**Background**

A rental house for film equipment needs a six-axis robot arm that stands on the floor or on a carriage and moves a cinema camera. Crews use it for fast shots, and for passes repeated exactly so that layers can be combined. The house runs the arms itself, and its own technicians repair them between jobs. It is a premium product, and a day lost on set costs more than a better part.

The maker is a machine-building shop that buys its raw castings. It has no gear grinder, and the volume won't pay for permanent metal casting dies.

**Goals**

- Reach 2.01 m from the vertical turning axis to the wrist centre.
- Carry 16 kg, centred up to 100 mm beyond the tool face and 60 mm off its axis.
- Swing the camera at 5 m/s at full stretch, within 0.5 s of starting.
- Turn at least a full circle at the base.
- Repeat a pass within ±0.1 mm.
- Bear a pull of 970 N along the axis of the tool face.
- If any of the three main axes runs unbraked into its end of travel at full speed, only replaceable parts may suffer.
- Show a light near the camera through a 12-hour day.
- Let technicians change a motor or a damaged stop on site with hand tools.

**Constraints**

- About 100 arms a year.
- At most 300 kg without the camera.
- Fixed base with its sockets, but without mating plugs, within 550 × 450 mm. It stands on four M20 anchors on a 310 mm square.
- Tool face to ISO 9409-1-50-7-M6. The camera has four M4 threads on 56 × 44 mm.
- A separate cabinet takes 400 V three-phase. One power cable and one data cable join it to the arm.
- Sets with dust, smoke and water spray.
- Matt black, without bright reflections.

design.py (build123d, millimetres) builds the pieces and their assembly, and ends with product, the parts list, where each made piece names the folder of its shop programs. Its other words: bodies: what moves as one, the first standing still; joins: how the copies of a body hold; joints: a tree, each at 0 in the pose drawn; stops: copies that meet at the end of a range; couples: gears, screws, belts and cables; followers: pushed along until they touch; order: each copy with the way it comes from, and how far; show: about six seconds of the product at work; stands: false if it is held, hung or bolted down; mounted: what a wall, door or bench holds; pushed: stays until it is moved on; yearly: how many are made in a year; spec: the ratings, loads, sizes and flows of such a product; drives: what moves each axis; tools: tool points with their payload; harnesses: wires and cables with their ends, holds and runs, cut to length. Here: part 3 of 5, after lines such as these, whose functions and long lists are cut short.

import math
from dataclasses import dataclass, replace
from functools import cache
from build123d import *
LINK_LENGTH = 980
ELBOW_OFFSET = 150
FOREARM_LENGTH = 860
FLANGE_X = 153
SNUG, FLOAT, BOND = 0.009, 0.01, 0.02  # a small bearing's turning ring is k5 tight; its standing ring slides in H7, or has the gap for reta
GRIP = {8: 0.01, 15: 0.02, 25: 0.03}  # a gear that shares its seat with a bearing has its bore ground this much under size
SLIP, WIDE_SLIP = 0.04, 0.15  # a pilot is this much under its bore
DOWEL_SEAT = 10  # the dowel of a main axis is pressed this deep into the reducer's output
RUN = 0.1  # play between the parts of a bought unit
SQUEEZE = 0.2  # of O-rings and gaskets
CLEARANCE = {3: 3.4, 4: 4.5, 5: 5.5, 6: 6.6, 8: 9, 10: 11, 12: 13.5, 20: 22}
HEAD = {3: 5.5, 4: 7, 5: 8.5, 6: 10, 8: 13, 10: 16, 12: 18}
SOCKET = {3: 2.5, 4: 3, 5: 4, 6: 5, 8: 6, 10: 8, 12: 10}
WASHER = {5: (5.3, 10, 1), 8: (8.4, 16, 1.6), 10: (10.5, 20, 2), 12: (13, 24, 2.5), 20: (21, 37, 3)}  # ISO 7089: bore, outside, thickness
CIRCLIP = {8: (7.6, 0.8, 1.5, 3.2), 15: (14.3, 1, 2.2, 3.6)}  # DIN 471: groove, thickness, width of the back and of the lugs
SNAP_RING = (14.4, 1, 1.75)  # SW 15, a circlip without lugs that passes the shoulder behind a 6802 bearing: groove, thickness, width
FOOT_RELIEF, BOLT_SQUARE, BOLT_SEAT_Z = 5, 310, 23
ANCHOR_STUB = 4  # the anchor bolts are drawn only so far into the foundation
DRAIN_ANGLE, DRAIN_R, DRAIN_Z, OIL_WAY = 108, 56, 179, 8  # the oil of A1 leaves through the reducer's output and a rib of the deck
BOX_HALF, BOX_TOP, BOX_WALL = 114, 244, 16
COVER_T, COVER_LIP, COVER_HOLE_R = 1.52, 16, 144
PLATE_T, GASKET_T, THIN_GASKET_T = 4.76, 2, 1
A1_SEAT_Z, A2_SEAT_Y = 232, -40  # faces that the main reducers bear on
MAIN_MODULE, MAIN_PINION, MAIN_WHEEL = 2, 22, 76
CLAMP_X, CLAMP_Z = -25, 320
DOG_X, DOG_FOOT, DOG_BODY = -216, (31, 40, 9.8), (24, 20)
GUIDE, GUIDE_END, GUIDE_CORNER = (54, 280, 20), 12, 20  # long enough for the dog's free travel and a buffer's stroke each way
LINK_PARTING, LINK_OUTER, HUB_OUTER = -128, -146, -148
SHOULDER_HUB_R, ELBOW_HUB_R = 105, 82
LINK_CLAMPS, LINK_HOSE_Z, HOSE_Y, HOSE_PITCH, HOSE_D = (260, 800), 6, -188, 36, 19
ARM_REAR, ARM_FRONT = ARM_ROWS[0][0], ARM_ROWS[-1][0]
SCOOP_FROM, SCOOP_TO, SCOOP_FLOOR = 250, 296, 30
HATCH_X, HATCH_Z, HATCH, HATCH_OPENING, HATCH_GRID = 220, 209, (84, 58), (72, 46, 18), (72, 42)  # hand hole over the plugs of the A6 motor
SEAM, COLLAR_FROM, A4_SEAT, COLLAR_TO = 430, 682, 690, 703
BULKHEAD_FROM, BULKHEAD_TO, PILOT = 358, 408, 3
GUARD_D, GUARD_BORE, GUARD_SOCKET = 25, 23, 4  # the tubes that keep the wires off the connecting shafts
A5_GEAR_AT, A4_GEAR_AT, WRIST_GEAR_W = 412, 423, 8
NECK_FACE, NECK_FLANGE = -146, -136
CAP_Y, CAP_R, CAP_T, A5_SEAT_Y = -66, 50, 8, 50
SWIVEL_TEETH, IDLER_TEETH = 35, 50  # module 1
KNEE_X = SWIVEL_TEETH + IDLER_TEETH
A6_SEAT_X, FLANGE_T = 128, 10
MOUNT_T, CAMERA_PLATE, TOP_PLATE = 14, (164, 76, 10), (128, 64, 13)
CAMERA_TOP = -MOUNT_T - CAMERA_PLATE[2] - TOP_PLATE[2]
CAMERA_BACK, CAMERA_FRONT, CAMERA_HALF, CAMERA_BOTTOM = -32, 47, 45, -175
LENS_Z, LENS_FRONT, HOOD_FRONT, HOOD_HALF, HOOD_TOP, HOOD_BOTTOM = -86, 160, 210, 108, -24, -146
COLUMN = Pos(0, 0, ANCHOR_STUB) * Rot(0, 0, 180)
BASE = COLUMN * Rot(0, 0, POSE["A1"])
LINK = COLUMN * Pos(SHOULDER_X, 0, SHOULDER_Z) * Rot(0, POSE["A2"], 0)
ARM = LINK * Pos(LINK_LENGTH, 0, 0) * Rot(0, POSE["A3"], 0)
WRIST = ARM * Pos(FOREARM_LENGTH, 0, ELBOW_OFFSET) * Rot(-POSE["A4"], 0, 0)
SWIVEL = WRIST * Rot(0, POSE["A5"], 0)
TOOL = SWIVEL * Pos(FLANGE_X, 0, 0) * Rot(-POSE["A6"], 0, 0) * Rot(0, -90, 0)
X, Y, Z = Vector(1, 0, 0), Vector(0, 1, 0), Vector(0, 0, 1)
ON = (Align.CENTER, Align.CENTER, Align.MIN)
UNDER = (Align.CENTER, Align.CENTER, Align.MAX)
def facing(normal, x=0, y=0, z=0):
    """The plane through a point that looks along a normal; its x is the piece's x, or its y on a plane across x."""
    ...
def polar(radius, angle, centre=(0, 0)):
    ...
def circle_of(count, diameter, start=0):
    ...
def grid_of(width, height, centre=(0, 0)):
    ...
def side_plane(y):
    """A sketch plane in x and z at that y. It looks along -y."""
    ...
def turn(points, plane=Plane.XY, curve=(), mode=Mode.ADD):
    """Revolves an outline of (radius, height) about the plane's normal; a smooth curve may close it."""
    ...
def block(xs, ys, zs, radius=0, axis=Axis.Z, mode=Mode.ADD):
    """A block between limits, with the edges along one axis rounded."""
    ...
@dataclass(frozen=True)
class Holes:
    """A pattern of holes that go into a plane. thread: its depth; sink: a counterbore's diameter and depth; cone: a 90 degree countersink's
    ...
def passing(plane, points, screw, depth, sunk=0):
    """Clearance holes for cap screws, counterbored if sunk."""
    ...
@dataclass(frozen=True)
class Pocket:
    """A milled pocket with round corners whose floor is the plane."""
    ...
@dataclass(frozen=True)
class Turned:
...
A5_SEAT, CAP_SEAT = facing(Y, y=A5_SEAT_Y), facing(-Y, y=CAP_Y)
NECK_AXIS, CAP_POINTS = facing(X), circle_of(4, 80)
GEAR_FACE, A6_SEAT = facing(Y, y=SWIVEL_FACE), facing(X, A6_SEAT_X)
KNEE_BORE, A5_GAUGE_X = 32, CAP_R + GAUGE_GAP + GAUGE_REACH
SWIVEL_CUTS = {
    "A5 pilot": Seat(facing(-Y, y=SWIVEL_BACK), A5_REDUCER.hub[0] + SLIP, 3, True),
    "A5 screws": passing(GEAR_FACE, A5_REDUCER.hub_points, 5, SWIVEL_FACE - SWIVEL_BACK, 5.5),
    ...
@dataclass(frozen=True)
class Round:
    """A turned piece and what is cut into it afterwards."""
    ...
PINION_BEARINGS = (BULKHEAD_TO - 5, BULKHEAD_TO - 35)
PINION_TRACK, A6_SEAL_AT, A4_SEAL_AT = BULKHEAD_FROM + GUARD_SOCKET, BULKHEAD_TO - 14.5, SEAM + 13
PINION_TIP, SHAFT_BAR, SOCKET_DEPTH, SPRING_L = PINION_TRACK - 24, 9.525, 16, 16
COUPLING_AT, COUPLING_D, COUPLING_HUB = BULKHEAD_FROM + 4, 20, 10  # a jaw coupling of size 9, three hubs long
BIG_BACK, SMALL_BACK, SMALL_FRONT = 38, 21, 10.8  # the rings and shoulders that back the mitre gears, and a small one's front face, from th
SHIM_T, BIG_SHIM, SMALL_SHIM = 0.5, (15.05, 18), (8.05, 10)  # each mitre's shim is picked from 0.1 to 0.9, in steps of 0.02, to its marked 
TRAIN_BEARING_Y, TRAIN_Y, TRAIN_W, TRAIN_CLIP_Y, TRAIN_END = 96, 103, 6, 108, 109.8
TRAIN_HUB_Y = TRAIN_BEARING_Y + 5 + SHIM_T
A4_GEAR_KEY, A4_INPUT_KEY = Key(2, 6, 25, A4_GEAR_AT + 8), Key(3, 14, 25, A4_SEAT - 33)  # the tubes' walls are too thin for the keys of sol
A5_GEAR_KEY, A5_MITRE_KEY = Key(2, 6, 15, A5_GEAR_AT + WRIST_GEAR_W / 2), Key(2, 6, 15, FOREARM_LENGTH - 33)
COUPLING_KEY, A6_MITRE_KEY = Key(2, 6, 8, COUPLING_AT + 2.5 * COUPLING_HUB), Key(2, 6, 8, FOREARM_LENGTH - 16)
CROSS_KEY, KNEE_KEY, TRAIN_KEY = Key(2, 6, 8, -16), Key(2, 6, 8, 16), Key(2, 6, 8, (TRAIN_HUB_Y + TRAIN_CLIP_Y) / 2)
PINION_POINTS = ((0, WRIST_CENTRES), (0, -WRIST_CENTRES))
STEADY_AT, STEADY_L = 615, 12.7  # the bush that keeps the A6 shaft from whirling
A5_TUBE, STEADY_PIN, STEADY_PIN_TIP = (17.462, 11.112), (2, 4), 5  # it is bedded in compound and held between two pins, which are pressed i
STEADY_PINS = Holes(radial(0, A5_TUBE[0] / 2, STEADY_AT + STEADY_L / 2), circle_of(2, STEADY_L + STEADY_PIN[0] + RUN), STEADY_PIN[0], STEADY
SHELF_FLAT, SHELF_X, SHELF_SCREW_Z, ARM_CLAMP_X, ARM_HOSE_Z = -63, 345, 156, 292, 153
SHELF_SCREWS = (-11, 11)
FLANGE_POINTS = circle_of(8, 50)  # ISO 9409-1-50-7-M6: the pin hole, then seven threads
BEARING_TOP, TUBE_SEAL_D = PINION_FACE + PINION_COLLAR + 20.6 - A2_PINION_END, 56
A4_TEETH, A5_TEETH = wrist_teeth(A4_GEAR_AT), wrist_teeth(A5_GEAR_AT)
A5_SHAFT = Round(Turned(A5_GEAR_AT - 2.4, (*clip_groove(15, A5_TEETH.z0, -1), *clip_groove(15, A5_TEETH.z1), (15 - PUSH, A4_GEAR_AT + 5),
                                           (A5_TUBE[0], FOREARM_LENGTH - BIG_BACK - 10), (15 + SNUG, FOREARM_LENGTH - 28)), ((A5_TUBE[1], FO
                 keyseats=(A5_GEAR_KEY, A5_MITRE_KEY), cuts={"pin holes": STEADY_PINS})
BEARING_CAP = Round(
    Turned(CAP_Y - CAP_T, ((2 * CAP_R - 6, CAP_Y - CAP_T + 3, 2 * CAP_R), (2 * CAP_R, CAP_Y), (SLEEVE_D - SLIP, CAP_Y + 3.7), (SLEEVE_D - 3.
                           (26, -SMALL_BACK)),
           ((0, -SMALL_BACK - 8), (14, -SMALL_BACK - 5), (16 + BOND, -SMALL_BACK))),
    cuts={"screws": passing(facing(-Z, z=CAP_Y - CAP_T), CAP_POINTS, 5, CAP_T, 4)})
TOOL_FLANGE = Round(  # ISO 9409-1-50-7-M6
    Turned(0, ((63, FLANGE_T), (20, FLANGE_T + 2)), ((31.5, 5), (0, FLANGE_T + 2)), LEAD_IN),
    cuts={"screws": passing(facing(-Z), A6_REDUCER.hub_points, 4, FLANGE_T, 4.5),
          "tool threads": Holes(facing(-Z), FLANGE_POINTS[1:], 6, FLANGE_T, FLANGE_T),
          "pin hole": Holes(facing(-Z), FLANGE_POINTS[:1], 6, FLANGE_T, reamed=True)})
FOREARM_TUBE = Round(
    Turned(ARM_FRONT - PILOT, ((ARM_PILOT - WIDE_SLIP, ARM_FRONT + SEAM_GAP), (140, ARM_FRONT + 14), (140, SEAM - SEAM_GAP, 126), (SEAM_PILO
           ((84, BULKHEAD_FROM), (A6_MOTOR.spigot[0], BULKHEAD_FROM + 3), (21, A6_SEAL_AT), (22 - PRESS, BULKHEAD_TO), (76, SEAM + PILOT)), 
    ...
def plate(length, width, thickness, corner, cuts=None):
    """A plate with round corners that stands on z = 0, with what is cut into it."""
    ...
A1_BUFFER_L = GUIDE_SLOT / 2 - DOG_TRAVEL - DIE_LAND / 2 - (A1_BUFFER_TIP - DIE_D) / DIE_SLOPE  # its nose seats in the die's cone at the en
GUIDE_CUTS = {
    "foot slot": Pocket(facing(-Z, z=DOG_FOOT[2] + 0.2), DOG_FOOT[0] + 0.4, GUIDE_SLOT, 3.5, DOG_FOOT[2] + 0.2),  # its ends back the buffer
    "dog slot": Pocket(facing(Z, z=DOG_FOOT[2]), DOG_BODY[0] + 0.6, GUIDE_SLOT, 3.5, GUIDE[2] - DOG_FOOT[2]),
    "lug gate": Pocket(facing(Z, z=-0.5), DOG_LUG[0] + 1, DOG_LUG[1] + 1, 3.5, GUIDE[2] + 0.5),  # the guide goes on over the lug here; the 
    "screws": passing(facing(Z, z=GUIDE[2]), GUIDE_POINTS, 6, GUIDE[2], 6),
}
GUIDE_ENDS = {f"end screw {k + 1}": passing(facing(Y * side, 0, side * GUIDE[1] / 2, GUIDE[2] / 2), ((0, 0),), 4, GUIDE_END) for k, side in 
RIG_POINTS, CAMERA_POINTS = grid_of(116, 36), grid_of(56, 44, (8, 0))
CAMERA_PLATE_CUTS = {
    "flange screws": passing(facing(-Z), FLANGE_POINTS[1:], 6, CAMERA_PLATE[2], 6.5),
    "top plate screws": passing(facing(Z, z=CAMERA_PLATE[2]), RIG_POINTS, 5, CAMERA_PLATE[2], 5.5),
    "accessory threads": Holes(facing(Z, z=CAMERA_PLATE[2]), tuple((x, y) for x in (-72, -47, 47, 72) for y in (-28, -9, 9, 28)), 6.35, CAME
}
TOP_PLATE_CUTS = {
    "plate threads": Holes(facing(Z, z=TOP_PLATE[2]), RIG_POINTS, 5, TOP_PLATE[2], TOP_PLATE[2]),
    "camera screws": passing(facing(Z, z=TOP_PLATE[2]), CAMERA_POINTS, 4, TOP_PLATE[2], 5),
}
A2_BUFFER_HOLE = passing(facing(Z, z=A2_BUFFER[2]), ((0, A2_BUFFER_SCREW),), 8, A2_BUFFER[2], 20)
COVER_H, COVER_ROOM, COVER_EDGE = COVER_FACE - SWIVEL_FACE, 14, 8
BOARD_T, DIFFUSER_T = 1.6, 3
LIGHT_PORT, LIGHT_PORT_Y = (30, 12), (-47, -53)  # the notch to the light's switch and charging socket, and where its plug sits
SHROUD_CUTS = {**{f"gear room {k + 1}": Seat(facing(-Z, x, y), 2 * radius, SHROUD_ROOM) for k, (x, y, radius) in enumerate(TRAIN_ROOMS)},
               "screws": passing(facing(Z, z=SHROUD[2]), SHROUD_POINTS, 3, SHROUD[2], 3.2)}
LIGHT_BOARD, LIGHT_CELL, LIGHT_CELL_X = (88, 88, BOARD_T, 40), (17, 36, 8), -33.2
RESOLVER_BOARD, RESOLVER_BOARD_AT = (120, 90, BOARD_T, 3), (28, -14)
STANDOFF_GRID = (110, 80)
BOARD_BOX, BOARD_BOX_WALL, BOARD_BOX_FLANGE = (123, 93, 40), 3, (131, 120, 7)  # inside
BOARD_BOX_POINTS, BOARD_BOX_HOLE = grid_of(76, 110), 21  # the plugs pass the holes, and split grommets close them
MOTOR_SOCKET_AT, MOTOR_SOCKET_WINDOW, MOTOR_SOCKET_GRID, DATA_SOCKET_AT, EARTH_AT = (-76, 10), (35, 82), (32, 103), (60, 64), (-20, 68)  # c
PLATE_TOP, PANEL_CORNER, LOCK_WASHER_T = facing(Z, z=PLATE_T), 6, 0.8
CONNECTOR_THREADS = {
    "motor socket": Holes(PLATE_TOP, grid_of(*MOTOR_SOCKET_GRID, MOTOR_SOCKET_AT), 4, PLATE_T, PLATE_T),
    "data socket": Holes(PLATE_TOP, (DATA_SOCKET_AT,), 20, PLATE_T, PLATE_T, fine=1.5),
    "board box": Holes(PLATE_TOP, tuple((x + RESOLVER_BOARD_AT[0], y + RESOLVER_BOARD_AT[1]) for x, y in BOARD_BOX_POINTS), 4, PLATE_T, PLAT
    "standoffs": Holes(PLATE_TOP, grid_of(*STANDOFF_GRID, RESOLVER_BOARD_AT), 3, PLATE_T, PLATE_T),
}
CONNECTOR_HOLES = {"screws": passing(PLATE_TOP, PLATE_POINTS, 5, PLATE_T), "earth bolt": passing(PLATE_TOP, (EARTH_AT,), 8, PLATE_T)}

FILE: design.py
HUB_COVER_T, HUB_COVER_INSET = 2.28, 7


def hub_cover(hub_r):
    with BuildPart() as part:
        with BuildSketch():
            Circle(hub_r - HUB_COVER_INSET)
            with Locations(*cover_points(hub_r)):
                Circle(CLEARANCE[5] / 2, mode=Mode.SUBTRACT)
        extrude(amount=HUB_COVER_T)
    return part.part


def make_shoulder_cover():
    return hub_cover(SHOULDER_HUB_R)


def make_elbow_cover():
    return hub_cover(ELBOW_HUB_R)


HATCH_HOLES = passing(facing(-Z), grid_of(*HATCH_GRID), 5, HUB_COVER_T)


def make_hatch_cover():
    return plate(*HATCH, HUB_COVER_T, PANEL_CORNER, {"screws": HATCH_HOLES})


def make_hatch_gasket():
    return plate(*HATCH, THIN_GASKET_T, PANEL_CORNER, {"screws": HATCH_HOLES, "window": Pocket(Plane.XY, *HATCH_OPENING, THIN_GASKET_T)})


BRACKET_T, BRACKET_BEND, BRACKET_W, BRACKET_FOOT, BASE_CLAMP_HEIGHT = 4.76, 6, 34, 50, 118
CLAMP_HALF, CLAMP_L, CLAMP_W, CLAMP_HEIGHT = 18.5, 67, 30, HUB_OUTER - HOSE_Y  # DIN 3015-3, group 3D
CLAMP_PLATE_T = 3
SHELF_TOP, SHELF_W, SHELF_FLANGE_Z = ARM_HOSE_Z - CLAMP_HALF, 42, 166
SHELF_OUTLINE = [(SHELF_X - SHELF_W / 2, -120), (318, -152), (ARM_CLAMP_X - 17, -152), (ARM_CLAMP_X - 17, -224), (314, -224), (SHELF_X + SHELF_W / 2, -140)]


def angle_section(corner, foot_y, top_z):
    """A bent angle in y and z, with its outer corner given, its foot toward -y and its leg toward +z."""
    (y, z), t = corner, BRACKET_T
    with BuildSketch(Plane.YZ) as angle:
        Polygon((y, z), (y, top_z), (y - t, top_z), (y - t, z + t), (foot_y, z + t), (foot_y, z), align=None)
        for point, radius in ((corner, BRACKET_BEND + t), ((y - t, z + t), BRACKET_BEND)):
            fillet(angle.vertices().sort_by_distance(point)[0], radius)
    return angle.sketch


def clamp_bracket(height):
    """An angle that holds a twin clamp with its middle at that height."""
    with BuildPart() as part:
        extrude(angle_section((-CLAMP_HALF, 0), -BRACKET_FOOT, height + CLAMP_L / 2), BRACKET_W / 2, both=True)
        passing(facing(Z, z=BRACKET_T), BRACKET_POINTS, 5, BRACKET_T).cut()
        passing(facing(Y, 0, -CLAMP_HALF, height), ((0, 0),), 8, BRACKET_T).cut()
    return part.part


def make_link_bracket():
    return clamp_bracket(CLAMP_HEIGHT)


def make_base_bracket():
    return clamp_bracket(BASE_CLAMP_HEIGHT)


def make_hose_bracket():
    with BuildPart() as part:
        extrude(angle_section((SHELF_FLAT, SHELF_TOP - BRACKET_T), -230, SHELF_FLANGE_Z), SEAM)
        with BuildSketch():
            Polygon((SHELF_X - SHELF_W / 2, 0), *SHELF_OUTLINE, (SHELF_X + SHELF_W / 2, 0), align=None)
        extrude(amount=200, mode=Mode.INTERSECT)
        passing(facing(Y, SHELF_X, SHELF_FLAT, SHELF_SCREW_Z), tuple((x, 0) for x in SHELF_SCREWS), 5, BRACKET_T).cut()
        passing(facing(Z, ARM_CLAMP_X, HOSE_Y, SHELF_TOP), ((0, 0),), 8, BRACKET_T).cut()
    return part.part


# ---------------------------------------------------------------- bought pieces

O_CORD, SET_SCREW_L = 2, 10
BEARING_SIZES = {"6205": (25, 33.6, 52, 15), "3205": (25, 33.6, 52, 20.6), "6805": (25, 28.8, 37, 7), "6802": (15, 17.9, 24, 5), "6702": (15, 17.6, 21, 4), "608": (8, 12, 22, 7),
                 "688": (8, 10.6, 16, 5), "MR148": (8, 10.6, 14, 3.5)}  # bore, inner ring, outside, width


@cache
def ring(bore, outside, z0, z1):
    with BuildPart() as part:
        turn([(bore / 2, z0), (outside / 2, z0), (outside / 2, z1), (bore / 2, z1)])
    return part.part


@cache
def make_bearing_ring(size, side):
    """The inner ring carries the row of balls, drawn as one ring in the outer ring's race."""
    bore, split, outside, width = BEARING_SIZES[size]
    inner, ball = side == "inner", round(0.03 * split, 1)
    with BuildPart() as part:
        Turned(0, ((split if inner else outside, width),), ((bore if inner else split + RUN, width),)).revolve()
        with Locations((0, 0, width / 2)):
            Torus(split / 2, ball if inner else ball + RUN / 2, mode=Mode.ADD if inner else Mode.SUBTRACT)
    return part.part


def make_shaft_seal(shaft, outside, z0, z1):
    """A radial seal whose lip looks toward the oil at -z, and is drawn into the shaft that it presses on."""
    r, wall = shaft / 2, (outside - shaft) / 8
    with BuildPart() as part:
        turn([(r + 4 * wall, z0), (r + 4 * wall, z1), (r, z1), (r + wall / 2, z1 - wall), (r - wall / 2, z0 + 1.5 * wall), (r + wall / 2, z0 + wall / 2), (r + 1.5 * wall, z0 + wall / 2),
              (r + 1.5 * wall, z1 - wall), (r + 3 * wall, z1 - wall), (r + 3 * wall, z0)])
    return part.part


def make_wrist_seal(shaft, bore, width):
    return make_shaft_seal(shaft, bore + RUN, 0, width)


def make_washer(screw):
    bore, outside, thickness = WASHER[screw]
    return ring(bore, outside, 0, thickness)


def make_circlip(shaft):
    """As it sits in its groove."""
    seat, thickness, back, lug = CIRCLIP[shaft]
    with BuildPart() as part:
        with BuildSketch():
            Circle(seat / 2 + lug)
            Rectangle(shaft, 2 * lug, align=(Align.MIN, Align.CENTER), mode=Mode.INTERSECT)
            with Locations((-back / 4, 0)):
                Circle(seat / 2 + 0.75 * back)
            Circle(seat / 2, mode=Mode.SUBTRACT)
            Rectangle(shaft, 1, align=(Align.MIN, Align.CENTER), mode=Mode.SUBTRACT)
            with Locations(*[(seat / 2 + 0.4 * lug, side * (lug + 0.5) / 2) for side in (-1, 1)]):
                Circle(0.2 * lug, mode=Mode.SUBTRACT)
        extrude(amount=thickness)
    return part.part


def make_snap_ring():
    """As it sits in its groove."""
    seat, thickness, width = SNAP_RING
    with BuildPart() as part:
        with BuildSketch():
            Circle(seat / 2 + width)
            Circle(seat / 2, mode=Mode.SUBTRACT)
            Rectangle(seat, 2, align=(Align.MIN, Align.CENTER), mode=Mode.SUBTRACT)
        extrude(amount=thickness)
    return part.part


def make_light_cell():
    return plate(*LIGHT_CELL, 2)


def make_port_plug():
    """A soft cap, drawn into the walls that it presses on, with a nick for a fingernail."""
    (width, height), (inner, outer) = LIGHT_PORT, LIGHT_PORT_Y
    with BuildPart() as part:
        block((-width / 2 - RUN, width / 2 + RUN), (outer, inner), (SQUEEZE * THIN_GASKET_T, height + RUN))
        block((2 - width / 2, width / 2 - 2), (outer + 3, inner), (2, height - 2), 1, Axis.Y, Mode.SUBTRACT)
        block((-5, 5), (outer, outer + 1.5), (height - 4, height - 2), mode=Mode.SUBTRACT)
    return part.part


def hex_socket(across, top, depth):
    with BuildSketch(Plane.XY.offset(top)) as socket:
        RegularPolygon(across / 2, 6, major_radius=False)
    extrude(socket.sketch, -depth, mode=Mode.SUBTRACT)


def hexagon(across, z0, z1):
    with BuildSketch(Plane.XY.offset(z0)) as flats:
        RegularPolygon(across / 2, 6, major_radius=False)
    extrude(flats.sketch, z1 - z0)


def groove(diameter, z):
    """An O-ring groove in a pilot, for a squeeze of a fifth."""
    add(ring(diameter - 2 * (1 - SQUEEZE) * O_CORD, diameter + 1, z - 1.35, z + 1.35), mode=Mode.SUBTRACT)


@cache
def make_screw(standard, d, length):
    with BuildPart() as part:
        Cylinder(d / 2, length, align=UNDER)
        if standard == "ISO4017":
            hexagon({8: 13, 20: 30}[d], 0, {8: 5.3, 20: 12.5}[d])
        elif standard == "ISO7380":
            turn([(0, 0), (0.95 * d, 0), (0.95 * d, 0.08 * d), (0.8 * d, 0.28 * d), (0.42 * d, 0.55 * d), (0, 0.55 * d)])
            hex_socket(0.6 * d, 0.55 * d, 0.35 * d)
        else:
            Cylinder(HEAD[d] / 2, d, align=ON)
            hex_socket(SOCKET[d], d, 0.55 * d)
    return part.part


def make_set_screw():
    with BuildPart() as part:
        Cylinder(2.5, SET_SCREW_L, align=UNDER)
        hex_socket(2.5, 0, 3)
    return part.part


def make_floor_bolt():
    return make_screw("ISO4017", 20, BOLT_SEAT_Z + 3 + ANCHOR_STUB)


def make_nut():
    with BuildPart() as part:
        hexagon(13, 0, 6.8)
        Turned(6.8, ((12.2, 9.2, 10.4),)).revolve()
        Hole(4)
    return part.part


def make_dowel(d, length):
    """m6 in a reamed hole; drawn at its nominal size."""
    return Round(Turned(0, ((d, length),), edge=d / 10)).part()


def make_key(key):
    with BuildPart() as part:
        with BuildSketch():
            SlotOverall(key.length, key.size)
        extrude(amount=key.size)
    return part.part


def make_o_ring(pilot):
    """As sold; its groove stretches it by 0.8 mm."""
    with BuildPart() as part:
        Torus((pilot - O_CORD) / 2, O_CORD / 2)
    return part.part


@cache
def make_reducer(unit, which):
    """One of the five parts of a reducer: case, output, input, bearing or seal."""
    (flange_d, flange_t), (body_d, behind, front), (hub_d, face, face_d), (seal_d, seal_w) = unit.flange, unit.body, unit.hub, unit.seal
    race = (hub_d + RUN, seal_d, front - seal_w - min(2 * seal_w, 16), front - seal_w - 1)
    if which in ("bearing", "seal"):
        return ring(*race) if which == "bearing" else make_shaft_seal(hub_d, seal_d, front - seal_w, front)
    neck, wall = unit.shaft.outside[-1][0] - 3, 3 - behind  # the input's bearing, in the back wall of the case
    with BuildPart() as part:
        if which == "case":
            add(ring(hub_d + RUN, flange_d - SLIP, 0, flange_t))
            if behind:
                add(ring(hub_d + RUN, body_d - SLIP, -behind, front))
                add(ring(neck + RUN, hub_d + 1, -behind, wall))
                groove(body_d, -5)
            add([ring(*race), ring(hub_d, seal_d, front - seal_w, front)], mode=Mode.SUBTRACT)
            (A4_CASE_THREADS if unit is A4_REDUCER else unit.case_holes).cut()
            if unit in (MAIN_REDUCER, A2_REDUCER, A3_REDUCER):  # open to the oil of the gear room
                Holes(Plane.XY.offset(wall), circle_of(4, 2 * DRAIN_R), 2 * OIL_WAY, 3).cut()
            if unit is A6_REDUCER:  # the zero line of A6
                block((-0.25, 0.25), (flange_d / 2 - 0.4, flange_d), (0, flange_t), mode=Mode.SUBTRACT)
        elif which == "output":
            bore = unit.shaft.outside[-1][0] + RUN
            add(ring(bore, hub_d, wall + 1, face))
            add(ring(bore, face_d, front + 1, face))
            if unit in (A2_REDUCER, A3_REDUCER):
                add(ring(0, hub_d, unit.shaft.end + 3, face))
            unit.hub_holes.cut()
            if unit is MAIN_REDUCER:
                Holes(Plane.XY.offset(face), (polar(DRAIN_R, -DRAIN_ANGLE),), OIL_WAY, face + behind).cut()
            if unit.dowel:
                Holes(Plane.XY.offset(face), unit.dowel_point, unit.dowel, DOWEL_SEAT).cut()
        else:
            unit.shaft.revolve()
            if behind:
                add(ring(neck, hub_d, -behind - RUN / 2, wall + RUN / 2), mode=Mode.SUBTRACT)
            if unit is A3_REDUCER:
                ELBOW_SPLINE.cut_hub(unit.shaft.start, unit.shaft.start + 24)
            elif unit is A4_REDUCER:
                A4_INPUT_KEY.cut_way(unit.shaft.start, -behind)
            else:
                {A5_REDUCER: A5_INPUT_KEY, A6_REDUCER: A6_INPUT_KEY}.get(unit, MAIN_KEY).cut_seat()
    return part.part


@cache
def make_motor(motor, which):
    """One of the five parts of a servo motor: housing, stator, rotor, brake or resolver."""
    size, length = motor.size, motor.length
    shaft, rotor = round(0.19 * size), round(0.48 * size)
    rooms = {"stator": (rotor + 1, round(0.84 * size), round(0.12 * length), round(0.58 * length)),
             "brake": (shaft + RUN, round(0.7 * size), round(0.64 * length), round(0.78 * length)),
             "resolver": (shaft + RUN, round(0.42 * size), round(0.84 * length), round(0.94 * length))}
    if which in rooms:
        return ring(*rooms[which])
    with BuildPart() as part:
        if which == "rotor":
            spline, (_, _, first, last) = motor.spline, rooms["stator"]
            nose = ((spline.tip, spline.z1), (spline.root - 0.2, -motor.spigot[1])) if spline else ((COUPLING_KEY.shaft, -motor.spigot[1]),)
            Turned(spline.z0 if spline else -14, (*nose, (shaft, first + RUN), (rotor, last - RUN), (shaft, rooms["resolver"][3]))).revolve()
            if spline:
                spline.cut()
            else:
                block((0, COUPLING_KEY.top - 0.2), (-1, 1), (-13, -5))
        else:
            block((-size / 2, size / 2), (-size / 2, size / 2), (0, motor.flange), size / 16)
            for across, along in ((size, motor.flat), (motor.flat, size)):
                block((-across / 2, across / 2), (-along / 2, along / 2), (motor.flange, length), 1.5)
            Cylinder((motor.spigot[0] - SLIP) / 2, motor.spigot[1], align=UNDER)
            with Locations((0, 0, length)):
                Cylinder(motor.cap[0] / 2, motor.cap[1], align=ON)
                if motor is A3_MOTOR:
                    Cylinder(size / 2 - 3, 6, align=ON)
                    Cylinder(motor.cap[0] / 2 - 5, motor.cap[1] + 5, align=ON)
            for mouth in motor.sockets:
                with Locations(mouth):
                    Cylinder(6 if motor is A6_MOTOR else 11.5, {MAIN_MOTOR: 12, A3_MOTOR: 36, WRIST_MOTOR: 24, A6_MOTOR: 11}[motor], align=UNDER)
                if motor is WRIST_MOTOR:
                    block((size / 2 - 6, 75), (mouth.origin.Y - 13, mouth.origin.Y + 13), (134, 160), 5, None)
            if motor.spigot[1] > 5:
                groove(motor.spigot[0], -3)
            add(ring(0, shaft + RUN, -motor.spigot[1], rooms["resolver"][3] + 1), mode=Mode.SUBTRACT)
            add([ring(0, *room[1:]) for room in rooms.values()], mode=Mode.SUBTRACT)
            motor.holes.cut()
    return part.part


MITRE_MODULE, BIG_MITRE, SMALL_MITRE = 1.5, 32, 18

def make_mitre(count):
    """A straight mitre gear with its apex at the origin, its hub toward +z, and one tooth and the keyway on +x. The gear maker finishes hub and bore to order."""
    big, m, r = count == BIG_MITRE, MITRE_MODULE, MITRE_MODULE * count / 2
    toe, hub, collar, back, key = (0.76, 12, 8.9, BIG_BACK - SHIM_T, A5_MITRE_KEY) if big else (0.71, 7, 5.25, SMALL_BACK - SHIM_T, KNEE_KEY)
    tip, heel = (r + 0.7 * m, r - 0.7 * m), (r - 1.14 * m, r + 1.14 * m)
    seat, race, front = (key.shaft - GRIP[key.shaft]) / 2, (BEARING_SIZES["MR148"][2] + BOND) / 2, toe * heel[1]
    bearing_seat = [(seat, 27), (5.75, 27), (5.75, SMALL_BACK + 3.5), (race, SMALL_BACK + 3.5), (race, SMALL_BACK), (9, SMALL_BACK), (9, front)]
    bore = [(seat + 0.3, back), (seat, back - 0.3), *(bearing_seat if big else [(seat, front + 0.3), (seat + 0.3, front)])]
    spur = Teeth(m, count * math.sqrt(2), 0, 0)
    flank = [polar(radius, 180 / spur.count - angle, (-m * spur.count / 2, 0)) for radius, angle in spur.flank(spur.root, spur.tip + 0.4, spur.backlash)]
    root = (-1.3 * m, flank[0][1] - 0.05)
    with BuildPart() as part:
        turn([(toe * heel[0], toe * heel[1]), (toe * tip[0], toe * tip[1]), tip, heel, (hub, heel[1]), (hub, back - 0.5), (collar, back - 0.5), (collar, back), *bore])
        ends = []
        for factor in (0.6, 1.1):
            with BuildSketch(Plane((factor * r, 0, factor * r), X - Z, X + Z), mode=Mode.PRIVATE) as gap:
                with BuildLine():
                    sides = [[(factor * u, side * factor * v) for u, v in (root, *flank)] for side in (1, -1)]
                    for side in sides:
                        ThreePointArc(*side[1:])
                    Polyline(sides[0][1], sides[0][0], sides[1][0], sides[1][1])
                    Line(sides[0][3], sides[1][3])
                make_face()
            ends.append(gap.sketch.face())
        space = loft(ends, ruled=True, mode=Mode.PRIVATE)
        with PolarLocations(0, count, 180 / count):
            add(space, mode=Mode.SUBTRACT)
        key.cut_way(back - 10.5, back)
    return part.part


def coupling_jaws(angles, height, mode=Mode.ADD):
    with BuildSketch(Plane.XY.offset(COUPLING_HUB)) as jaws:
        for angle in angles:
            Polygon(*(polar(r, angle + side * 25) for r, side in ((5.5, -1), (COUPLING_D, -1), (COUPLING_D, 1), (5.5, 1))), align=None)
        Circle(COUPLING_D / 2, mode=Mode.INTERSECT)
    extrude(jaws.sketch, height, mode=mode)


def make_coupling_hub():
    """It is slit, and a screw draws it shut on its keyed shaft; drawn closed."""
    with BuildPart() as part:
        add(ring(COUPLING_KEY.shaft + SNUG, COUPLING_D, 0, COUPLING_HUB))
        COUPLING_KEY.cut_way(0, COUPLING_HUB)
        coupling_jaws((45, 225), COUPLING_HUB - 1)
    return part.part


def make_coupling_spider():
    with BuildPart() as part:
        add(ring(0, COUPLING_D - 0.4, COUPLING_HUB, 2 * COUPLING_HUB))
        coupling_jaws(range(45, 360, 90), COUPLING_HUB, Mode.SUBTRACT)
    return part.part


def make_plug():
    return Round(Turned(-8, ((27, 10), (24, 26), (16, 32)), ((23, 0), (0, 32)), 1)).part()


def make_oil_plug(d, head, height):
    with BuildPart() as part:
        Turned(-0.65 * d, ((d, 0), (head, height)), edge=0.8).revolve()
        hex_socket(round(0.45 * d + 0.1), height, height)
    return part.part


def make_guard_tube():
    end = BULKHEAD_FROM + GUARD_SOCKET
    return Round(Turned(ARM_REAR + 5, ((GUARD_D, end),), ((GUARD_BORE, end),), 0.4)).part()


def make_steady_bush():
    return ring(SHAFT_BAR + 0.05, A5_SHAFT.blank.inside[0][0] - SLIP, 0, STEADY_L)


def make_gauge(reach):
    """Its sprung pin, which the mastering probe pushes 5 mm out, is drawn at rest and as one with it."""
    return Round(Turned(-reach, ((1, 1 - reach, 3), (6.5, -9), (8, 0), (13, 14)))).part()


def make_eye_bolt():
    with BuildPart() as part:  # DIN 580 M12
        Turned(-20, ((12, 0), (30, 3), (30, 10, 20))).revolve()
        with Locations(facing(X, z=26)):
            Torus(21, 6)
        add(ring(12, 60, -5, 0), mode=Mode.SUBTRACT)
    return part.part


def make_clamp_half(*bores):
    """z = 0 is the split, with the hoses along x: the motor wires at +y, the data cables at -y."""
    with BuildPart() as part:
        block((-CLAMP_W / 2, CLAMP_W / 2), (-CLAMP_L / 2, CLAMP_L / 2), (0, CLAMP_HALF), 3)
        for side, bore in zip((1, -1), bores):
            with Locations(facing(X, 0, side * HOSE_PITCH / 2)):
                Cylinder(bore / 2, CLAMP_W, mode=Mode.SUBTRACT)
        Cylinder(4.2, CLAMP_HALF, align=ON, mode=Mode.SUBTRACT)
    return part.part


def make_clamp_plate():
    return plate(CLAMP_W, CLAMP_L - 2, CLAMP_PLATE_T, 3, {"screw": passing(facing(-Z), ((0, 0),), 8, CLAMP_PLATE_T)})


def make_grommet(hole, bore, depth=PORT_DEPTH):
    """Slit on one side, to go round the laid cables; drawn closed."""
    return Round(Turned(-depth, ((hole + 0.2, 0), (hole + 5, 2)), ((bore, 2),), 0.6)).part()


def make_tie_mount():
    with BuildPart() as part:
        Box(19, 19, 1.5, align=ON)
        Box(9, 12, 4.5, align=ON)
        block((-5, 5), (-2.6, 2.6), (1.5, 3.2), mode=Mode.SUBTRACT)
    return part.part


def make_standoff():
    with BuildPart() as part:
        hexagon(5.5, 0, STANDOFF_H)
        Cylinder(1.5, 4, align=UNDER)
        STANDOFF_THREAD.cut()
    return part.part


STANDOFF_H = 10
STANDOFF_THREAD = Holes(facing(Z, z=STANDOFF_H), ((0, 0),), 3, 7, 7)


def make_motor_socket():
    """A heavy-duty bulkhead housing with its insert and locking lever."""
    with BuildPart() as part:
        block((-21.5, 21.5), (-56.5, 56.5), (0, 4), 4)
        block((-20, 20), (-44, 44), (0, 36), 5)
        block((-16, 16), (-40, 40), (-PLATE_T - 6, 0), 3)
        block((-34, -18), (-40, 40), (10, 44), 14, Axis.X)
        block((-16, 16), (-40, 40), (24, 36), 3, mode=Mode.SUBTRACT)
        passing(facing(Z, z=4), grid_of(*MOTOR_SOCKET_GRID), 4, 4).cut()
    return part.part


def make_data_socket():
    return Round(Turned(-PLATE_T - 4, ((20, 0), (28, 5), (23, 22)), ((0, 10), (19, 22)))).part()


LENS_AXIS, ROD_AT = facing(X, z=LENS_Z), (32, -156)
BATTERY_SCREWS = Holes(facing(-X, CAMERA_BACK, 0, -100), grid_of(66, 84), 3, 8, 8)  # captive in the battery plate
CAMERA_THREADS = [Holes(facing(Z, z=CAMERA_TOP), CAMERA_POINTS, 4, 10, 10), Holes(LENS_AXIS.offset(CAMERA_FRONT + 14), ((0, 0),), 54, 9, 9, fine=1),
                  Holes(facing(X, CAMERA_FRONT), (ROD_AT,), 8, 12, 12), BATTERY_SCREWS]


def make_camera():
    with BuildPart() as part:
        block((CAMERA_BACK, CAMERA_FRONT), (-CAMERA_HALF, CAMERA_HALF), (CAMERA_BOTTOM, CAMERA_TOP), 3, None)
        Turned(CAMERA_FRONT - 1, ((82, CAMERA_FRONT + 8), (74, CAMERA_FRONT + 14))).revolve(LENS_AXIS)
        with BuildSketch(side_plane(-CAMERA_HALF)):
            for z, count, height in ((-50, 6, 9), (-68, 9, 14)):  # vents
                with Locations(*[(-24 + 6.5 * k, z) for k in range(count)]):
                    Rectangle(3, height, rotation=20)
            with Locations((-8, -96)):  # display
                Rectangle(36, 22)
            with Locations((8, -142)):  # fan grille
                with GridLocations(1, 7, 1, 7):
                    Rectangle(62, 3)
        extrude(amount=-2, mode=Mode.SUBTRACT)
        with Locations(*[facing(-Y, 22, -CAMERA_HALF, z) for z in (-85, -100)]):  # buttons
            Cylinder(5, 2, align=ON)
        for holes in CAMERA_THREADS:
            holes.cut()
    return part.part


def make_battery():
    with BuildPart() as part:
        block((CAMERA_BACK - 24, CAMERA_BACK), (-40, 40), (-150, -44), 3, Axis.X)
        block((CAMERA_BACK - 60, CAMERA_BACK - 23), (-47, 47), (-158, -58), 6, None)
        with Locations(*[(CAMERA_BACK - 60, 0, z) for z in (-82, -100, -118)]):
            Box(6, 100, 5, mode=Mode.SUBTRACT)
        with Locations(*BATTERY_SCREWS.places()):
            Cylinder(BATTERY_SCREWS.d / 2, 6, align=UNDER)
    return part.part


def make_lens():
    """Its focus and iris rings are drawn fixed."""
    with BuildPart() as part:
        mount = CAMERA_FRONT + 14
        Turned(mount - 8, ((54, mount), (72, 72), (88, 90), (84, 96), (92, 122), (86, 128), (92, 146), (95, LENS_FRONT)), ((0, LENS_FRONT - 7), (86, LENS_FRONT)), 0.8).revolve(LENS_AXIS)
    return part.part


def make_lens_motor():
    """With its 15 mm rod; its gear and the focus ring that it turns are drawn fixed."""
    with BuildPart() as part:
        Turned(CAMERA_FRONT - 10, ((8, CAMERA_FRONT), (15, 135))).revolve(facing(X, 0, *ROD_AT))
        block((92, 120), (18, 46), (-172, -134), 6, Axis.X)
        with Locations(facing(X, 108, *polar(62, -65, (0, LENS_Z)))):
            Cylinder(15.8, 8)
    return part.part


def make_matte_box():
    with BuildPart() as part:
        middle, height, tray = (HOOD_TOP + HOOD_BOTTOM) / 2, HOOD_TOP - HOOD_BOTTOM, LENS_FRONT + 22
        block((LENS_FRONT, tray), (-82, 82), (HOOD_BOTTOM + 12, HOOD_TOP - 4), 8, Axis.X)
        block((HOOD_FRONT - 6, HOOD_FRONT), (-HOOD_HALF, HOOD_HALF), (HOOD_BOTTOM, HOOD_TOP), 5, Axis.X)
        for wall, mode in ((0, Mode.ADD), (4, Mode.SUBTRACT)):
            for x, width, high in ((tray, 156, height - 26), (HOOD_FRONT, 2 * HOOD_HALF - 3, height - 3)):
                with BuildSketch(facing(X, x, 0, middle)):
                    RectangleRounded(width - wall, high - wall, 4)
            loft(mode=mode)
        turn([(47.5, LENS_FRONT - 9), (52, LENS_FRONT - 9), (52, LENS_FRONT + 1), (47.5, LENS_FRONT + 1)], LENS_AXIS)  # clamp ring, 95 mm
        Holes(LENS_AXIS.offset(tray), ((0, 0),), 80, 30).cut()
        block((LENS_FRONT + 2, tray - 2), (-52, 52), (HOOD_TOP - 6, HOOD_TOP + 5), 3)  # filter tray, with its grip and knobs
        block((LENS_FRONT + 5, tray - 5), (-46, -22), (HOOD_TOP, HOOD_TOP + 16), 3, Axis.X)
        for y, tall in ((12, 32), (66, 8)):
            Turned(HOOD_TOP - 6, ((5, HOOD_TOP + tall - 12), (9, HOOD_TOP + tall))).revolve(facing(Z, LENS_FRONT + 11, y))
        Turned(-HOOD_HALF, ((11, HOOD_HALF + 4), (22, HOOD_HALF + 14)), edge=1).revolve(facing(Y, HOOD_FRONT - 6, 0, HOOD_TOP + 3))  # hinge of the flag
        with Locations(facing(X, LENS_FRONT + 14, -78, HOOD_BOTTOM + 8)):  # tether ring
            Torus(7, 1.3)
    return part.part


def make_top_flag():
    """It swings on the matte box's clamping hinge, and is drawn as set."""
    with BuildPart() as part:
        block((HOOD_FRONT, HOOD_FRONT + 126), (-HOOD_HALF - 2, HOOD_HALF + 2), (HOOD_TOP - 2, HOOD_TOP), 7)
    return part.part


# ---------------------------------------------------------------- where everything stands


def at(frame, x=0, y=0, z=0):
    return [round(v, 4) for v in (frame * Pos(x, y, z)).position]


def way(frame, x=0, y=0, z=1):
    return [round(v, 7) for v in ((frame * Pos(x, y, z)).position - frame.position).normalized()]


def meshed(driver, place, teeth, own_teeth):
    """Turns a gear's place so that a gap of it meets a tooth of the gear at driver; mitre gears share their origin."""
    def bearing(a, b):
        seen = (a.inverse() * b * Pos(0, 0, 1)).position
        return math.degrees(math.atan2(seen.Y, seen.X))
    sense = -1 if Vector(way(driver)).dot(Vector(way(place))) < -0.5 else 1
    return place * Rot(0, 0, bearing(place, driver) + sense * bearing(driver, place) * teeth / own_teeth + 180 / own_teeth)


FLIP = Rot(180, 0, 0)
FOREARM = ARM * Pos(0, 0, ELBOW_OFFSET) * Rot(0, 90, 0)
APEX = Pos(0, 0, FOREARM_LENGTH) * FLIP
CASE = {"A1": COLUMN * A1_SEAT.location, "A2": COLUMN * A2_SEAT.location, "A3": ARM * A3_SEAT.location, "A4": FOREARM * Pos(0, 0, A4_SEAT),
        "A5": WRIST * A5_SEAT.location, "A6": SWIVEL * A6_SEAT.location}
OUTPUT = {"A1": BASE * A1_SEAT.location, "A2": LINK * facing(-Y, y=A2_SEAT_Y).location, "A3": LINK * Pos(LINK_LENGTH, 0, 0) * A3_SEAT.location,
          "A4": WRIST * facing(X, A4_SEAT - FOREARM_LENGTH).location, "A5": SWIVEL * A5_SEAT.location, "A6": TOOL * Pos(0, 0, FLANGE_X - A6_SEAT_X) * FLIP}
MOTOR = {"A1": COLUMN * A1_MOTOR_SEAT.location * Rot(0, 0, 90), "A2": COLUMN * A2_MOTOR_SEAT.location * Rot(0, 0, 180), "A3": ARM * A3_MOTOR_SEAT.location,
         **{axis: ARM * plane.location * Rot(0, 0, 90) for axis, plane in REAR_SEATS.items()}, "A6": FOREARM * Pos(0, 0, BULKHEAD_FROM) * FLIP}
REDUCERS = {"A1": MAIN_REDUCER, "A2": A2_REDUCER, "A3": A3_REDUCER, "A4": A4_REDUCER, "A5": A5_REDUCER, "A6": A6_REDUCER}
MOTORS = {"A1": MAIN_MOTOR, "A2": MAIN_MOTOR, "A3": A3_MOTOR, "A4": WRIST_MOTOR, "A5": WRIST_MOTOR, "A6": A6_MOTOR}
PINION = {axis: FOREARM * Pos(*point) for axis, point in zip(("A4", "A5"), PINION_POINTS)}
CROSS = SWIVEL * facing(Y).location
IDLER_AT = meshed(CROSS, CROSS * Pos(KNEE_X / 2, 0), SWIVEL_TEETH, IDLER_TEETH)
KNEE = meshed(IDLER_AT, CROSS * Pos(KNEE_X, 0), IDLER_TEETH, SWIVEL_TEETH)
A5_MITRE = meshed(FOREARM * APEX, WRIST * facing(Y).location, BIG_MITRE, BIG_MITRE)
A6_MITRE = meshed(KNEE, SWIVEL * facing(X, KNEE_X).location, SMALL_MITRE, SMALL_MITRE)
INNER = meshed(CROSS * FLIP, FOREARM * APEX, SMALL_MITRE, SMALL_MITRE) * APEX.inverse()
BIG_MITRES, SMALL_MITRES = (FOREARM * APEX, A5_MITRE), (INNER * APEX, CROSS * FLIP, KNEE, A6_MITRE)
INPUT = {**CASE, "A5": A5_MITRE * Pos(0, 0, A5_SEAT_Y), "A6": A6_MITRE * Pos(0, 0, A6_SEAT_X - KNEE_X)}
ROTOR = {**{axis: meshed(CASE[axis], MOTOR[axis], MAIN_WHEEL, MAIN_PINION) for axis in ("A1", "A2")}, "A3": MOTOR["A3"],
         **{axis: place * Pos(0, 0, ARM_REAR) * FLIP for axis, place in PINION.items()}, "A6": INNER * Pos(0, 0, BULKHEAD_FROM) * FLIP}
PANEL = BASE * BOX_FACE.location * Pos(0, 0, (1 - SQUEEZE) * GASKET_T)
RESOLVER_AT = PANEL * Pos(*RESOLVER_BOARD_AT, -STANDOFF_H) * FLIP
ON_GASKET = Pos(0, 0, (1 - SQUEEZE) * THIN_GASKET_T)
BOX_SEAT = RESOLVER_AT * Pos(0, 0, -STANDOFF_H)
BOX_BACK = BOX_SEAT * ON_GASKET * Pos(0, 0, BOARD_BOX[2] + BOARD_BOX_WALL)
EARTH_POINTS = [("Base-1", BASE, BASE_CUTS["earth screws"]), ("Column-1", COLUMN, COLUMN_CUTS["earth screws"]), ("Link arm-1", LINK, LINK_EARTHS),
                ("Arm housing-1", ARM, ARM_CUTS["earth screw"])]
KEEPER_SEATS = [("Forearm-1", FOREARM, FOREARM_TUBE.cuts["keeper threads"]), ("Wrist housing-1", FOREARM, HOUSING_CUTS["keeper threads"])]
GUIDE_AT = BASE * Pos(DOG_X, 0, BOX_TOP)
HATCH_AT = ARM * HATCH_SEAT.location
GEARS_AT = SWIVEL * GEAR_FACE.location
COVER_AT = GEARS_AT * ON_GASKET
LIGHT_AT = COVER_AT * Pos(0, 0, COVER_ROOM - DIFFUSER_T - BOARD_T)
CELL_AT = LIGHT_AT * Pos(LIGHT_CELL_X, 0, -LIGHT_CELL[2])
BRACKETS = [BASE * BASE_BRACKET.location, *(LINK * plane.location for plane in LINK_BRACKETS)]
HUB_COVERS = [LINK * facing(-Y, x, HUB_OUTER).location for x in (0, LINK_LENGTH)]
ON_BRACKETS = [place * Pos(0, 0, height) * Rot(-90, 0, 0) for place, height in zip(BRACKETS, (BASE_CLAMP_HEIGHT, CLAMP_HEIGHT, CLAMP_HEIGHT))]
CLAMPS = {**dict(zip(("Base bracket-1", "Link bracket-1", "Link bracket-2"), ON_BRACKETS)),
          "Hose bracket-1": ARM * Pos(ARM_CLAMP_X, HOSE_Y, ARM_HOSE_Z), "Column-1": COLUMN * Pos(CLAMP_X, HOSE_Y, CLAMP_Z + CLAMP_HALF)}
PLATE_AT, TOP_PLATE_AT = TOOL * Pos(0, 0, -MOUNT_T - CAMERA_PLATE[2]), TOOL * Pos(0, 0, CAMERA_TOP)
LOWER_BEARING = PINION_FACE + PINION_COLLAR
REDUCER_PARTS, MOTOR_PARTS = ("case", "bearing", "seal", "output", "input"), ("housing", "stator", "brake", "resolver", "rotor")


def reducer(axis, part):
    return f"{axis} reducer {part}-1"


def motor(axis, part):
    kind, number = {"A1": ("Main", 1), "A2": ("Main", 2), "A4": ("Wrist", 1), "A5": ("Wrist", 2)}.get(axis, (axis, 1))
    return f"{kind} motor {part}-{number}"


def reducers(part, axis):
    return [{"output": OUTPUT, "input": INPUT}.get(part, CASE)[axis] * make_reducer(REDUCERS[axis], part)]


def motors(part, *axes):
    return [(ROTOR if part == "rotor" else MOTOR)[axis] * make_motor(MOTORS[axis], part) for axis in axes]


def heads(host, frame, holes, above=0):
    """A place for a screw's head at each hole, with the copy that it moves with."""
    return [(frame * place, host) for place in holes.places((holes.sink[1] if holes.sink else 0) - above)]


def motor_heads(*axes):
    return [head for axis in axes for head in heads(motor(axis, "housing"), MOTOR[axis], MOTORS[axis].holes)]


# name: standard, size, length, places. All are of class 10.9 and set with medium thread locker, which also seals the threads that go through a wall.
# Those that carry the arm bear on cast aluminium through 300 HV washers, at 200 MPa or less. In aluminium M5 takes 8 N m, M8 27 (20 kN), M10 65 (38 kN) and M12 115 (57 kN).
SCREWS = {
    "Buffer screw": ("ISO4762", 8, 25, [h for place in A2_BUFFERS for h in heads("Column-1", COLUMN * place, A2_BUFFER_HOLE)]),
    "Guide screw": ("ISO4762", 6, 25, heads("Base-1", GUIDE_AT, GUIDE_CUTS["screws"])),
    "End screw": ("ISO7380", 4, 20, [h for holes in GUIDE_ENDS.values() for h in heads("Base-1", GUIDE_AT, holes)]),
    "Cover screw": ("ISO7380", 5, 10, heads("Base-1", BASE, BASE_CUTS["cover screws"], COVER_T)
                    + [h for hub in HUBS for h in heads("Link arm-1", LINK, LINK_CUTS[f"{hub} cover screws"], HUB_COVER_T)]
                    + [(HATCH_AT * ON_GASKET * Pos(x, y, HUB_COVER_T), "Arm housing-1") for x, y in grid_of(*HATCH_GRID)]),
    "Panel screw": ("ISO4762", 5, 16, heads("Base-1", PANEL, CONNECTOR_HOLES["screws"])),
    "Socket screw": ("ISO4762", 4, 10, heads("Base-1", PANEL, CONNECTOR_THREADS["motor socket"], 4)),
    "Board screw": ("ISO4762", 3, 6, [(RESOLVER_AT * Pos(x, y, BOARD_T), "Base-1") for x, y in grid_of(*STANDOFF_GRID)]),
    "Box screw": ("ISO4762", 4, 12, [(BOX_SEAT * ON_GASKET * Pos(x, y, BOARD_BOX_FLANGE[2]), "Base-1") for x, y in BOARD_BOX_POINTS]),
    "Earth screw": ("ISO4762", 5, 10, [h for point in EARTH_POINTS for h in heads(*point, LOCK_WASHER_T)]),
    "Keeper screw": ("ISO7380", 3, 6, [h for seat in KEEPER_SEATS for h in heads(*seat, KEEPER_T)]),
    "Earth bolt": ("ISO4017", 8, 25, [(PANEL * Pos(*EARTH_AT) * FLIP, "Base-1")]),

    "Bracket screw": ("ISO4762", 5, 14, [(place * Pos(x, y, BRACKET_T), host) for place, host in zip(BRACKETS, CLAMPS) for x, y in BRACKET_POINTS]
                      + heads("Forearm-1", FOREARM, FOREARM_TUBE.cuts["bracket threads"], BRACKET_T)),
    "Clamp screw": ("ISO4762", 8, 55, [(place * Pos(0, 0, CLAMP_HALF + CLAMP_PLATE_T), host) for host, place in CLAMPS.items()]),
    "Main case screw": ("ISO4762", 10, 35, [h for axis in ("A1", "A2") for h in heads("Column-1", CASE[axis], MAIN_REDUCER.case_holes)]),
    "Main output screw": ("ISO4762", 12, 45, heads("Base-1", BASE, BASE_CUTS["reducer screws"]) + heads("Link arm-1", LINK, LINK_CUTS["shoulder screws"], WASHER[12][2])),
    "Main motor screw": ("ISO4762", 8, 22, motor_heads("A1", "A2")),
    "A3 case screw": ("ISO4762", 8, 30, heads("Arm housing-1", CASE["A3"], A3_REDUCER.case_holes)),
    "A3 output screw": ("ISO4762", 10, 45, heads("Link arm-1", LINK, LINK_CUTS["elbow screws"], WASHER[10][2])),
    "A3 motor screw": ("ISO4762", 8, 25, motor_heads("A3")),
    "Wrist motor screw": ("ISO4762", 5, 16, motor_heads("A4", "A5")),
    "A6 motor screw": ("ISO4762", 3, 12, motor_heads("A6")),
    "Forearm screw": ("ISO4017", 8, 30, [(FOREARM * Pos(x, y, SCOOP_TO - WASHER[8][2]) * FLIP, "Forearm-1") for x, y in ARM_POINTS]),
    "Tie screw": ("ISO4762", 8, 80, heads("Forearm-1", FOREARM, FOREARM_TUBE.cuts["tie screw heads"], -FOREARM_TUBE.cuts["tie screw heads"].depth)),
    "A4 case screw": ("ISO4762", 5, 16, [(FOREARM * Pos(x, y, COLLAR_FROM - WASHER[5][2]) * FLIP, "Forearm-1") for x, y in A4_CASE_POINTS]),
    "A4 output screw": ("ISO4762", 5, 18, [(WRIST * NECK_AXIS.location * Pos(x, y, NECK_FLANGE), "Wrist body-1") for x, y in A4_REDUCER.hub_points]),
    "A5 case screw": ("ISO4762", 5, 25, heads("Wrist body-1", CASE["A5"], A5_REDUCER.case_holes)),
    "Cap screw": ("ISO4762", 5, 12, heads("Wrist body-1", WRIST * facing(Y).location, BEARING_CAP.cuts["screws"])),
    "A5 output screw": ("ISO4762", 5, 16, heads("Swivel housing-1", SWIVEL, SWIVEL_CUTS["A5 screws"])),
    "Shroud screw": ("ISO4762", 3, 12, heads("Swivel housing-1", COVER_AT, SHROUD_CUTS["screws"])),
    "Swivel cover screw": ("ISO4762", 5, 16, heads("Swivel housing-1", SWIVEL, SWIVEL_CUTS["cover screws"])),
    "A6 case screw": ("ISO4762", 4, 16, heads("Swivel housing-1", CASE["A6"], A6_REDUCER.case_holes)),
    "A6 output screw": ("ISO4762", 4, 12, heads("Tool flange-1", TOOL, TOOL_FLANGE.cuts["screws"])),
    "Mount screw": ("ISO4762", 6, 25, heads("Tool flange-1", PLATE_AT, CAMERA_PLATE_CUTS["flange screws"])),
    "Plate screw": ("ISO4762", 5, 16, heads("Tool flange-1", PLATE_AT, CAMERA_PLATE_CUTS["top plate screws"])),
    "Camera screw": ("ISO4762", 4, 16, heads("Tool flange-1", TOP_PLATE_AT, TOP_PLATE_CUTS["camera screws"])),
}

# A1 to A3 run in grade 150 oil. The wrist's four gear rooms (input spurs, centre mitres, swivel train, knee mitres) are two thirds full of fluid gear grease,
# NLGI 00, which runs back into the meshes and is changed through their plugs. Their lip seals bear the 0.2 bar of warming up
# size: place, shaft, housing. All have C3 clearance. The double-row 3205 stands open in the oil; the others are sealed and greased for life
BEARINGS = {
    "6205": [(MOTOR["A1"] * Pos(0, 0, z), "A1 pinion-1", "Column-1") for z in (LOWER_BEARING - A1_PINION_END, BEARING_TOP - 15)],
    "3205": [(MOTOR["A2"] * Pos(0, 0, LOWER_BEARING - A2_PINION_END), "A2 pinion-1", "Column-1")],
    "608": [(FOREARM * Pos(0, 0, BULKHEAD_TO - 7), "A6 shaft-1", "Forearm-1")],
    "6805": [(FOREARM * Pos(0, 0, SEAM + 5), "A4 shaft-1", "Wrist housing-1")],
    "6702": [(FOREARM * Pos(0, 0, A4_GEAR_AT), "A5 shaft-1", "A4 shaft-1")],
    "6802": [(FOREARM * Pos(0, 0, FOREARM_LENGTH - BIG_BACK - z), "A5 shaft-1", "Neck sleeve-1") for z in (10, 5)]
    + [(place * Pos(0, 0, z), f"{axis} pinion-1", "Forearm-1") for axis, place in PINION.items() for z in PINION_BEARINGS],
    "MR148": [(FOREARM * APEX * Pos(0, 0, SMALL_BACK), "A6 shaft-1", "Big mitre-1")],
    "688": [(CROSS * Pos(0, 0, -SMALL_BACK - 5), "Cross shaft-1", "Bearing cap-1"), (CROSS * Pos(0, 0, TRAIN_BEARING_Y), "Cross shaft-1", "Swivel housing-1"),
            (KNEE * Pos(0, 0, SMALL_BACK), "Knee shaft-1", "Knee sleeve-1"), (KNEE * Pos(0, 0, TRAIN_BEARING_Y), "Knee shaft-1", "Knee sleeve-1"),
            (IDLER_AT * Pos(0, 0, TRAIN_Y), "Idler stud-1", "Idler-1")],
}
BONDED_RINGS = [f"Bearing {name}" for name in ("6702 outer-1", "6802 outer-1", "6802 outer-2", "MR148 outer-1", "688 outer-1", "688 outer-3")]
SLIDING_RINGS = [f"Bearing {name}" for name in ("6205 outer-1", "6205 outer-2", "608 inner-1", "6702 inner-1", "688 inner-2", "688 inner-4", "688 inner-5", "688 outer-2", "688 outer-4",
                                                *(f"6802 outer-{k}" for k in range(3, 7)))]

# Other small pieces; name: place and the copy that carries it
FITTINGS = {
    "Main key": [(CASE[axis] * MAIN_KEY.seat.location, reducer(axis, "input")) for axis in ("A1", "A2")],
    "Long key": [(FOREARM * A4_INPUT_KEY.seat.location, "A4 shaft-1")],
    "Key": [(place * key.seat.location, host) for place, key, host in (
        (FOREARM, A4_GEAR_KEY, "A4 shaft-1"), (FOREARM, A5_GEAR_KEY, "A5 shaft-1"), (FOREARM, A5_MITRE_KEY, "A5 shaft-1"),
        (INPUT["A5"], A5_INPUT_KEY, reducer("A5", "input")), (INNER, COUPLING_KEY, "A6 shaft-1"), (INNER, A6_MITRE_KEY, "A6 shaft-1"),
        (CROSS, CROSS_KEY, "Cross shaft-1"), (CROSS, TRAIN_KEY, "Cross shaft-1"), (KNEE, TRAIN_KEY, "Knee shaft-1"), (KNEE, KNEE_KEY, "Knee shaft-1"),
        (INPUT["A6"], A6_INPUT_KEY, reducer("A6", "input")))],
    "Main dowel": [(OUTPUT[axis] * Pos(*MAIN_REDUCER.dowel_point[0], MAIN_REDUCER.hub[1] - DOWEL_SEAT), reducer(axis, "output")) for axis in ("A1", "A2")],
    "Elbow dowel": [(OUTPUT["A3"] * Pos(*A3_REDUCER.dowel_point[0], A3_REDUCER.hub[1] - DOWEL_SEAT), reducer("A3", "output"))],
    "Flange dowel": [(TOOL * Pos(*FLANGE_POINTS[0], -10), "Camera mount-1")] + [h for end in ("rear dowel", "front dowels") for h in heads("Forearm-1", FOREARM, FOREARM_TUBE.cuts[end], -8)],
    "Steady dowel": heads("A5 shaft-1", FOREARM, STEADY_PINS, STEADY_PIN_TIP - A5_TUBE[0] / 2),
    "Drain O-ring": heads("Base-1", BASE, BASE_CUTS["oil way"], 0.8),
    "Main O-ring": [(CASE[axis] * Pos(0, 0, -5), reducer(axis, "case")) for axis in ("A1", "A2")],
    **{f"{axis} O-ring": [(CASE[axis] * Pos(0, 0, -5), reducer(axis, "case"))] for axis in ("A3", "A4", "A5", "A6")},
    "Main motor O-ring": [(MOTOR[axis] * Pos(0, 0, -3), motor(axis, "housing")) for axis in ("A1", "A2")],
    "A3 motor O-ring": [(MOTOR["A3"] * Pos(0, 0, -3), motor("A3", "housing"))],
    "Motor plug": [(MOTOR[axis] * mouth.location, motor(axis, "housing")) for axis in ("A1", "A2", "A3", "A4", "A5") for mouth in MOTORS[axis].sockets],
    "A1 buffer": [h for holes in GUIDE_ENDS.values() for h in heads("Base-1", GUIDE_AT, holes, -GUIDE_END - A1_BUFFER_L)],
    "A2 buffer": [(COLUMN * place, "Column-1") for place in A2_BUFFERS],
    "A3 buffer": [(CASE["A3"] * Rot(0, 0, A3_POST_ANGLE), "Arm housing-1")],
    "Wrist spacer": [(place, f"{axis} pinion-1") for axis, place in PINION.items()],
    "Pinion circlip": [(place * Pos(0, 0, PINION_BEARINGS[1]) * FLIP, f"{axis} pinion-1") for axis, place in PINION.items()],
    "Pinion seal": [(place * Pos(0, 0, PINION_TRACK + PINION_SEAL[2] + 1) * FLIP, "Forearm-1") for place in PINION.values()],
    "A4 shaft seal": [(FOREARM * Pos(0, 0, A4_SEAL_AT), "Wrist housing-1")],
    "A6 shaft seal": [(FOREARM * Pos(0, 0, A6_SEAL_AT + A6_SHAFT_SEAL[2]) * FLIP, "Forearm-1")],
    "Big shim": [(place * Pos(0, 0, BIG_BACK - SHIM_T), f"Big mitre-{k + 1}") for k, place in enumerate(BIG_MITRES)],
    "Small shim": [(place * Pos(0, 0, SMALL_BACK - SHIM_T), f"Small mitre-{k + 1}") for k, place in enumerate(SMALL_MITRES)]
    + [(place * Pos(0, 0, TRAIN_HUB_Y - SHIM_T), f"Train wheel-{k + 1}") for k, place in enumerate((CROSS, KNEE))],
    "Big circlip": [(FOREARM * Pos(0, 0, z) * FLIP * Rot(0, 0, 180), "A5 shaft-1") for z in (A5_TEETH.z1 + CIRCLIP[15][1], A5_TEETH.z0)],
    "Small circlip": [(place * Pos(0, 0, TRAIN_CLIP_Y) * Rot(0, 0, 180), host) for place, host in ((CROSS, "Cross shaft-1"), (KNEE, "Knee shaft-1"), (IDLER_AT, "Idler stud-1"))],
    "Coupling hub": [(INNER * Pos(0, 0, COUPLING_AT), motor("A6", "rotor")), (INNER * Pos(0, 0, COUPLING_AT + 3 * COUPLING_HUB) * FLIP, "A6 shaft-1")],
    "Coupling spider": [(INNER * Pos(0, 0, COUPLING_AT), "A6 shaft-1")],
    "Set screw": heads("Swivel housing-1", SWIVEL, SWIVEL_CUTS["sleeve screw"], (KNEE_BORE - SLIP) / 2 + SET_SCREW_L - SWIVEL_CUTS["sleeve screw"].plane.origin.Z)
    + [(place * FLIP, host) for place, host in heads("Swivel housing-1", SWIVEL, SWIVEL_CUTS["train plugs"], -SET_SCREW_L - 3)],
    "Cap O-ring": [(WRIST * facing(Y, y=CAP_Y + 5).location, "Bearing cap-1")],
    "Bearing spacer": [(MOTOR[axis], "Column-1") for axis in ("A1", "A2")],
    "Guard tube": [(place, "Arm housing-1") for place in PINION.values()],
    "Steady bush": [(FOREARM * Pos(0, 0, STEADY_AT), "A5 shaft-1")],
    "Keeper washer": [h for seat in KEEPER_SEATS for h in heads(*seat)],
    "Hub washer": heads("Link arm-1", LINK, LINK_CUTS["shoulder screws"]),
    "Elbow washer": heads("Link arm-1", LINK, LINK_CUTS["elbow screws"]),
    **{f"{name} washer": [(place * Pos(0, 0, -WASHER[size][2]), host) for place, host in SCREWS[f"{name} screw"][3]] for name, size in (("Forearm", 8), ("A4 case", 5))},
    "Earth star washer": [h for point in EARTH_POINTS for h in heads(*point)],
    "Stop pin": heads("Link arm-1", LINK, LINK_CUTS["stop pin"]) + heads("Arm housing-1", ARM, ARM_CUTS["stop pin"]),
    "Oil plug": heads("Column-1", COLUMN, COLUMN_CUTS["oil plugs"]) + heads("Base-1", BASE, BASE_CUTS["oil drain"]),
